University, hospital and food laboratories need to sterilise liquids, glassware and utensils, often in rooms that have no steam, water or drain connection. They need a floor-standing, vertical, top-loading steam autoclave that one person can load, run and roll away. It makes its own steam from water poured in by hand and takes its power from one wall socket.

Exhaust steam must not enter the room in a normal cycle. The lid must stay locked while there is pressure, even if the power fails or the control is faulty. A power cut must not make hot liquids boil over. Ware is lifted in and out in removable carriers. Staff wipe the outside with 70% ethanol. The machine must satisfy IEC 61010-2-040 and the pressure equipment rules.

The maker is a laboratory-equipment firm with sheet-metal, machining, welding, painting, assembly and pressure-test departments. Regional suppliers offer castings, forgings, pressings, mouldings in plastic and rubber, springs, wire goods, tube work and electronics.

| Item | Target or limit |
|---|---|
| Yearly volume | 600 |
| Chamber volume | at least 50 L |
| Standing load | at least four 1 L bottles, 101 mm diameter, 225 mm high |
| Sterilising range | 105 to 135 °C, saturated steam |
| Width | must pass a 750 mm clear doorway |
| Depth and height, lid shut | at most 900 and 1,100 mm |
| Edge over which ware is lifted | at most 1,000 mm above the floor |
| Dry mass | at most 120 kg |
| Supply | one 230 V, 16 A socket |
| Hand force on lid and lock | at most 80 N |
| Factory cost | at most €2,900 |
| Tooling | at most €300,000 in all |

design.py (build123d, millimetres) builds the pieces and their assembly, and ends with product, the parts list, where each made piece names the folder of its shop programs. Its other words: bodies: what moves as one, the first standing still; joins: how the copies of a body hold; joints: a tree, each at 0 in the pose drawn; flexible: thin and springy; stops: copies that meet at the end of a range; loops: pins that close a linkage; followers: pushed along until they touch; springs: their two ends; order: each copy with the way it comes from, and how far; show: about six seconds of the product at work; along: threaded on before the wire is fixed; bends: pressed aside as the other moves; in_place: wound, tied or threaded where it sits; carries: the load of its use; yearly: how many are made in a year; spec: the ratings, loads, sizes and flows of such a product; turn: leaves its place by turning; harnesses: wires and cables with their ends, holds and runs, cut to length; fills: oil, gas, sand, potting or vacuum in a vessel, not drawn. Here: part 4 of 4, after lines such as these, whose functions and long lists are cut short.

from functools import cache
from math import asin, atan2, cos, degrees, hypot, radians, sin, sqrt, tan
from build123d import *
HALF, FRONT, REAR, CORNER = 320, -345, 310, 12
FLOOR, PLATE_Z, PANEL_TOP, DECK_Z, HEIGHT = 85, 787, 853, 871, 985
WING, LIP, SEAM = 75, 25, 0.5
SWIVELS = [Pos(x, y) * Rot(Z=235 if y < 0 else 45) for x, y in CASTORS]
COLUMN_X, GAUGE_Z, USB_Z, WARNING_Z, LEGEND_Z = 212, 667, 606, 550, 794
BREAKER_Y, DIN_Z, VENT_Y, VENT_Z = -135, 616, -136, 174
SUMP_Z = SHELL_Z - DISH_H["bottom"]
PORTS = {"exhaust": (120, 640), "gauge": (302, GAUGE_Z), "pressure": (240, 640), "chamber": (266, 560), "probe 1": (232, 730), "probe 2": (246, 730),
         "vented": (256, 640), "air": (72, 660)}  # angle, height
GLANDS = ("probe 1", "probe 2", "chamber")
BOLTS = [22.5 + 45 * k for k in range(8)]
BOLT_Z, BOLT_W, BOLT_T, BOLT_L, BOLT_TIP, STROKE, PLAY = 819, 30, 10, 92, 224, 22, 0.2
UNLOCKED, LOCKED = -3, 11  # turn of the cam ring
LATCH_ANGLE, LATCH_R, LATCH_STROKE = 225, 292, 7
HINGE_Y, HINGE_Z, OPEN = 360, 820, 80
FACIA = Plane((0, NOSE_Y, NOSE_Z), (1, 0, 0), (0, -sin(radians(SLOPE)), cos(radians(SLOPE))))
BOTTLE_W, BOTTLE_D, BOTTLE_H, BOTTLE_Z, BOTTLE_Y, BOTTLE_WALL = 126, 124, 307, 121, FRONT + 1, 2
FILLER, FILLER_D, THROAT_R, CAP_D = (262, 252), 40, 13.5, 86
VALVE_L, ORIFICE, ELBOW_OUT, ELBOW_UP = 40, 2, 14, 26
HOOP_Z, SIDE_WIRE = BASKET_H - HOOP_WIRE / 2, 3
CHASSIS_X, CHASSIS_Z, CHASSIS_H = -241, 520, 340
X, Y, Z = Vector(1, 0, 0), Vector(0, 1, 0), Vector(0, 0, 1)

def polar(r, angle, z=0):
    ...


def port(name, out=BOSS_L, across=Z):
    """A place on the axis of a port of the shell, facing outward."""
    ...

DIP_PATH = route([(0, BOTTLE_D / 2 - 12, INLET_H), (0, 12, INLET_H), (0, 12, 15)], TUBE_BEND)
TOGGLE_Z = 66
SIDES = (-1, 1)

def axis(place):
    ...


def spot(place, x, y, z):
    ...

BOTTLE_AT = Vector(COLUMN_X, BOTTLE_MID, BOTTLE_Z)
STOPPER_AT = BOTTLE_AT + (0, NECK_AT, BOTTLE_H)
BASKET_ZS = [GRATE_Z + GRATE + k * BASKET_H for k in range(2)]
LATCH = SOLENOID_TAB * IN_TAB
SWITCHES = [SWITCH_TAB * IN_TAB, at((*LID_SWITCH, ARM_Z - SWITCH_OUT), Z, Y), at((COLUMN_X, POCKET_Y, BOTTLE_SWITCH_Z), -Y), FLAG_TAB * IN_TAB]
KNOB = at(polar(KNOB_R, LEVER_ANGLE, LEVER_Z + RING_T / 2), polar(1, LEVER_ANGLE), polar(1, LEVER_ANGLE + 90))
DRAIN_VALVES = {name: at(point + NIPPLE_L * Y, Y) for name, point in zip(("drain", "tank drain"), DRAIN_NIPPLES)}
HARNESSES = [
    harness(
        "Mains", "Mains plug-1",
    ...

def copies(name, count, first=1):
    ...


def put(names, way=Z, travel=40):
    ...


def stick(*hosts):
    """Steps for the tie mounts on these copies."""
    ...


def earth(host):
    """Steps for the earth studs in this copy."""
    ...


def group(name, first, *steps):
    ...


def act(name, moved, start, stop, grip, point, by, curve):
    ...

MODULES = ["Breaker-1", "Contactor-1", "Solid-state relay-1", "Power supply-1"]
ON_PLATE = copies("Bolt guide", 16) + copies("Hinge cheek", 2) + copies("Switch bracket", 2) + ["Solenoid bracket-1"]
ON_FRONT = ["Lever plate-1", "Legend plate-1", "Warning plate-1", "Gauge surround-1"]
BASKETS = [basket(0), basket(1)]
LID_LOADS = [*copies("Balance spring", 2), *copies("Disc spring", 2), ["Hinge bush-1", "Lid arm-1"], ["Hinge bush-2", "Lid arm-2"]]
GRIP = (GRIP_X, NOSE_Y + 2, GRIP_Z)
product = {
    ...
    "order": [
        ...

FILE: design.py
        group("ring", "Cam ring-1", put("Lock lever-1")),
        group(
            "vessel", "Shell-1",
            put("Mouth plate-1"), put("Mouth flange-1"), put("Bottom dish-1", -Z),
            *[put(f"Port boss-{k}", axis(port(name))) for k, name in enumerate(PORTS, 1)],
            put(copies("Port boss", 2, len(PORTS) + 1), -Z), put("Drain pipe-1", -Z), put(copies("Nipple", 2), Y, 100), put(copies("Sensor skid", 2), -axis(port("chamber"))),
            put("Gutter pipe-1", -Z), put(ON_PLATE, Z, 80), put("Gutter wall-1", Z, 80),
            {"put": ["Insulation jacket-1"], "in_place": "wound"}, {"put": copies("Jacket band", 2), "in_place": "tied"},
            put(copies("Heater seal", 2), Z, 600), put("Heater-1", Z, 600), put(copies("Heater nut", 2), -Z, 100), {"put": ["Heater clip-1"], "path": [-22 * X, 600 * Z]},
            put(["Level electrode-1", "Overheat cut-out-1"], -Z, 130),
            *[put(what, axis(port(name)), 150) for name, what in (
                ("pressure", "Pressure transducer-1"), ("vented", "Pressure switch-1"), ("air", "Vacuum breaker-1"), *zip(GLANDS, copies("Probe gland", 3)),
                ("exhaust", ["Exhaust valve-1", "Valve armature-1"]), ("exhaust", "Elbow-1"), ("gauge", "Elbow-2"))],
            put("Chamber sensor-1", -axis(port("chamber")), 80), {"put": copies("Load probe", 2), "in_place": "threaded"},
            put("Riser elbow-1", Y), {"put": ["Safety valve-1"], "path": [20 * Z, 100 * Y]},
            *[put(f"Lock bolt-{k}", polar(1, a), 120) for k, a in enumerate(BOLTS, 1)],
            put(copies("Follower pin", 8)), put(copies("Ring post", 4), Z, 60), put("@ring"), put(copies("Post washer", 4)), put(copies("Post screw", 4), Z, 70),
            put("Bonding screw-1", -Z), *stick("Mouth plate-1"),
            put("Solenoid nut-1"), put(["Lock solenoid-1", "Solenoid pin-1"], polar(1, LATCH_ANGLE), 150),
            put("@switch 1", -axis(SWITCHES[0]), 25), put("Switch nut-1", axis(SWITCHES[0]), 20),
            {"put": ["@switch 4"], "path": [17 * axis(LATCH), 60 * Z]}, *[put(name, -axis(LATCH)) for name in ("Switch nut-4", "Pin flag-1", "Flag nut-1")]),
        put("@vessel", Z, 700),
        put(copies("Leg screw", 4), Z, 80),
        {"put": ["Exhaust tube-1"], "path": [(0, 0, 15), (0, 200, 0)]},
        {"put": ["Discharge pipe-1"], "path": [-14 * X, 40 * Z, 100 * Y]},
        group(
            "electrics", "Chassis-1", *stick("Chassis-1"),
            put(copies("Standoff", 6), X), *earth("Chassis-1"), put("DIN rail-1", -X, 60), put(copies("DIN rail screw", 2), -X, 60),
            put(MODULES + ["Breaker toggle-1"], -X, 60), put("Controller board-1", -X, 80), put(copies("Board screw", 6), -X, 80)),
        put("@electrics", -X, 100),
        put(copies("Chassis screw", 4), -X),
        group("front", "Front panel-1", *earth("Front panel-1"), put(ON_FRONT[1:], -Y), put("Gauge nut-1", Y, 80), put("USB socket-1", -Y)),
        {"put": ["Gauge siphon-1"], "path": [(0, 0, -20), (0, -160, 0)]},
        {"put": ["Elbow-3"], "path": [(0, 0, 20), (0, -160, 0)]},
        put("@front", -Y, 120),
        put(["Gauge-1", "Gauge needle-1", "Gauge lens-1"], -Y, 80),
        group(
            "rear", "Rear panel-1", *earth("Rear panel-1"), *stick("Rear panel-1"),
            put(["Ethernet port-1", "Cord hook-1", "Cord gland-1", "Lid gland-1"], Y), put(copies("Hook screw", 2), Y, 70), put(["Ethernet nut-1", "Cord gland nut-1", "Lid gland nut-1"], -Y, 80)),
        put("@rear", Y, 200),
        put("Mains plug-1", -X, 60),
        *[put([f"Drain valve-{k}", f"Drain handle-{k}"], Y, 100) for k in (1, 2)],
        put("Hinge bush-1", -X),
        put("Hinge bush-2", X),
        put("Anchor bar-1", X, 560),
        put(copies("Bar clip", 2), -Z),
        group("springs", "Thrust tube-1", put("Spacer tube-1", X, 360), *[put(f"{name}-{k}", s * X, 100) for k, s in enumerate(SIDES, 1) for name in ("Spring sleeve", "Balance spring")]),
        put("@springs", Z, 100),
        put(copies("Thrust shim", 2), Z, 100),
        group("right", "Right panel-1", *earth("Right panel-1")),
        put("@right", X),
        put(copies("Base screw", 6) + copies("Base screw", 3, 10), -Z, 20),
        *[step for k, s in enumerate(SIDES, 1) for step in (
            group(f"rail {k}", f"Side rail-{k}", put(copies("Panel peg", 2, 2 * k - 1), Z, 15)), {"put": [f"@rail {k}"], "path": [10 * Z, 60 * s * X]})],
        put(copies("Rail screw", 4), Z, 100),
        group("deck", "Deck-1", put("@switch 2", -Z), put("Switch nut-2")),
        put("@deck"),
        put(copies("Deck screw", 6) + ["Deck plate-1"]),
        put("Lever plate-1", -Y),
        put("Knob-1", axis(KNOB)),
        put("Knob screw-1", -Z),
        put("Filler cap-1"),
        {"put": ["Bottom plate-1"], "path": [60 * Z, 4.5 * Y, 500 * Z]},
        *[step for k, (ribs, hoops, (foot, floor), handles) in enumerate(BASKETS, 1) for step in (
            group(f"basket {k}", foot, put(ribs), put(floor, Z, 200), put(hoops, Z, 200), put(handles)), put(f"@basket {k}", Z, 560))],
        group("cover", "Lid cover-1", put(copies("Insert", 4), -Z, 100), put(copies("Long pillar", 4), -Z, 100)),
        group("nose", "Lid nose-1", put(copies("Insert", 4, 5), -Z, 100), put(copies("Long pillar", 2, 5) + copies("Short pillar", 2), -Z, 100), put("Touch screen-1", FACIA.z_dir), put("Bezel-1", FACIA.z_dir)),
        group(
            "lid", "Lid ring-1",
            put("Lid dish-1"), put(copies("Lid lug", 2), Z, 60), put(copies("Lug pad", 2), Z, 60), put(copies("Lid insulation", 2), Z, 100),
            *[put(names, s * X) for k, s in enumerate(SIDES, 1) for names in (f"Pad shim-{k}", f"Lid arm-{k}", copies("Arm washer", 2, 2 * k - 1), copies("Arm screw", 2, 2 * k - 1))],
            put("Lid bar-1", X, 480), put(copies("Bar clip", 2, 3)),
            put("Gasket-1", -Z, 60), put("Rear liner-1", -Z, 100), put("Front liner-1", -Z, 100), put(copies("Liner screw", 8), -Z, 100),
            *stick("Lid arm-1"), put("@nose", Z, 120), put("@cover", Z, 120), put(copies("Pillar screw", 8), -Z, 100)),
        put("@lid", Z, 100),  # it is hung open, where its springs are nearly slack, and then shut
        put("Hinge shaft-1", X, 600),
        *[put(f"{name}-{k}", s * X, 100) for k, s in enumerate(SIDES, 1) for name in ("Hinge washer", "Disc spring", "Hinge nut")],
        put("Hinge guard-1", Y, 120),
        put(copies("Guard screw", 3), Y, 130),
        group("left", "Left panel-1", *earth("Left panel-1")),
        {"put": ["@left"], "turn": {"at": (LIP - HALF, 0, PLATE_Z), "axis": Y, "angle": 1.5}, "path": [-8 * Z, -60 * X]},
        put(copies("Base screw", 3, 7), -Z, 20),
        put("Service hatch-1", Y, 5),
        put(copies("Hatch screw", 6), Y, 12),
        group("bottle", "Exhaust bottle-1", put("Bottle socket-1", Y), {"put": ["Dip tube-1"], "path": [-11 * Y, 310 * Z]}, put("Bottle stopper-1")),
        put("@bottle", -Y, 170),
    ],
    "show": [
        {"move": {"lock": UNLOCKED}, "seconds": 0.3},
        {"move": {"lid": OPEN}, "seconds": 1.2},
        {"move": {"upper basket": 330}, "seconds": 0.9},
        {"move": {"upper basket": 0}, "seconds": 0.9},
        {"move": {"lid": 0}, "seconds": 1.2},
        {"move": {"lock": LOCKED}, "seconds": 0.7},
        {"move": {"interlock": LATCH_STROKE, "exhaust": 6}, "seconds": 0.2},
        {"move": {"exhaust": 0}, "seconds": 0.1},
        {"move": {"needle": 95}, "seconds": 1},
    ],
    "harnesses": HARNESSES,
    "carries": [{"on": ["Bottom plate-1"], "newtons": 170}],
    "fills": [{"in": vessel, "of": "water", "litres": litres} for vessel, litres in (("Bottom dish-1", 3.3), ("Cooling tank-1", 6), ("Exhaust bottle-1", 1))],
    "spec": {
        "size": [None, None, 986], "grams": 118000, "volts": 230, "watts": 3000, "bar": 2.8, "range_c": [20, 135], "hot": {"Heater-1": 140},
        # Bosses, sensors, sealing rings, tubes, valves and the tank are wetted too
        "wetted": ["Shell-1", "Bottom dish-1", "Mouth flange-1", "Lid dish-1", "Lid ring-1", "Gasket-1", "Heater-1", "Bottom plate-1", "Basket rib-1", "Load probe-1", "Condenser coil-1", "Exhaust bottle-1"],
        "meets": ["water", "ethanol", "autoclave"],  # only the wetted pieces meet the steam, and the outside is wiped
        "mates": [["Port boss-1", "G1/4"], ["Nipple-1", "G1/2"]],  # pipe threads take a sealant, which is not drawn
        "loads": [{"in": "Shell-1", "bar": 2.8}, {"joint": "lock", "newtons": 50}],
        "work": [{"drive": "lock", "by": "hand", "out": "bolt 1", "travel": STROKE, "newtons": 10}],
        "flows": [
            {"of": "steam", "bar": 2.8, "in": port("exhaust", 5).position, "out": BOTTLE_AT + DIP_PATH @ 1 + 3 * Z, "open": {"exhaust": 6}, "shut": {"exhaust": 0}, "bore": ORIFICE},
            {"of": "water", "bar": 2.8, "in": (0, 0, SUMP_Z - 5), "out": spot(DRAIN_VALVES["drain"], 0, 0, 50), "open": {"drain": 90}, "shut": {"drain": 0}, "bore": 8},
        ],
        "acts": [
            act("lock a castor", "pedal 2", 0, 20, "Castor pedal-2", spot(SWIVELS[1], -64, 0, 62), ["brake detent"], [[0, 20], [14, 60], [20, 30]]),
            act("switch on", "breaker", 40, 0, "Breaker toggle-1", (CHASSIS_X - TOGGLE_Z - 12, BREAKER_Y, DIN_Z + 4), ["toggle spring"], [[40, 2], [15, 10], [0, 2]]),
            act("open the lid", "lid", 0, OPEN, "Lid nose-1", GRIP, LID_LOADS, [[0, 0], [1, 13], [30, 20], [50, 16], [OPEN, 3]]),
            act("pull the filler cap", "filler cap", 0, 15, "Filler cap-1", (FILLER[0] + CAP_D / 2, FILLER[1], DECK_Z + 2), [["Filler cap-1", "Deck-1"]], [[0, 12], [9, 3], [15, 0.2]]),
            act("lift", "upper basket", 0, 360, "Basket handle-5", (135, 0, BASKET_ZS[1] + HOOP_Z), ["weight"], [[0, 15], [360, 15]]),
            act("shut the lid", "lid", OPEN, 0, "Lid nose-1", GRIP, LID_LOADS + [["Gasket-1", "Mouth flange-1"]], [[OPEN, 26], [50, 15], [20, 14], [0.6, 23], [0, 60]]),
            act("lid latch", "lock", UNLOCKED, LOCKED, "Knob-1", spot(KNOB, 0, 0, 9), [["Cam ring-1", "Ring post-1"], ["Lock bolt-1", "Lid ring-1"], "Limit switch-1", "grease"], [[UNLOCKED, 5], [3, 8], [10, 8], [LOCKED, 10]]),
            act("drawer", "bottle", 0, 140, "Exhaust bottle-1", (COLUMN_X, BOTTLE_Y + 10, BOTTLE_Z + 167), [["Bottle clip-1", "Exhaust bottle-1"], ["Bottle socket-1", "Spout tube-1"], ["Exhaust bottle-1", "Bottle tray-1"]], [[0, 24], [10, 20], [30, 5], [140, 5]]),
            act("pull the bottle's stopper", "stopper", 0, 20, "Bottle stopper-1", STOPPER_AT + (34, 0, 1), [["Bottle stopper-1", "Exhaust bottle-1"]], [[0, 12], [6, 3], [20, 0.2]]),
            act("open the drain", "drain", 0, 90, "Drain handle-1", spot(DRAIN_VALVES["drain"], 42, -24, 16), ["Drain valve-1"], [[0, 22], [10, 18], [90, 18]]),
        ],
    },
}
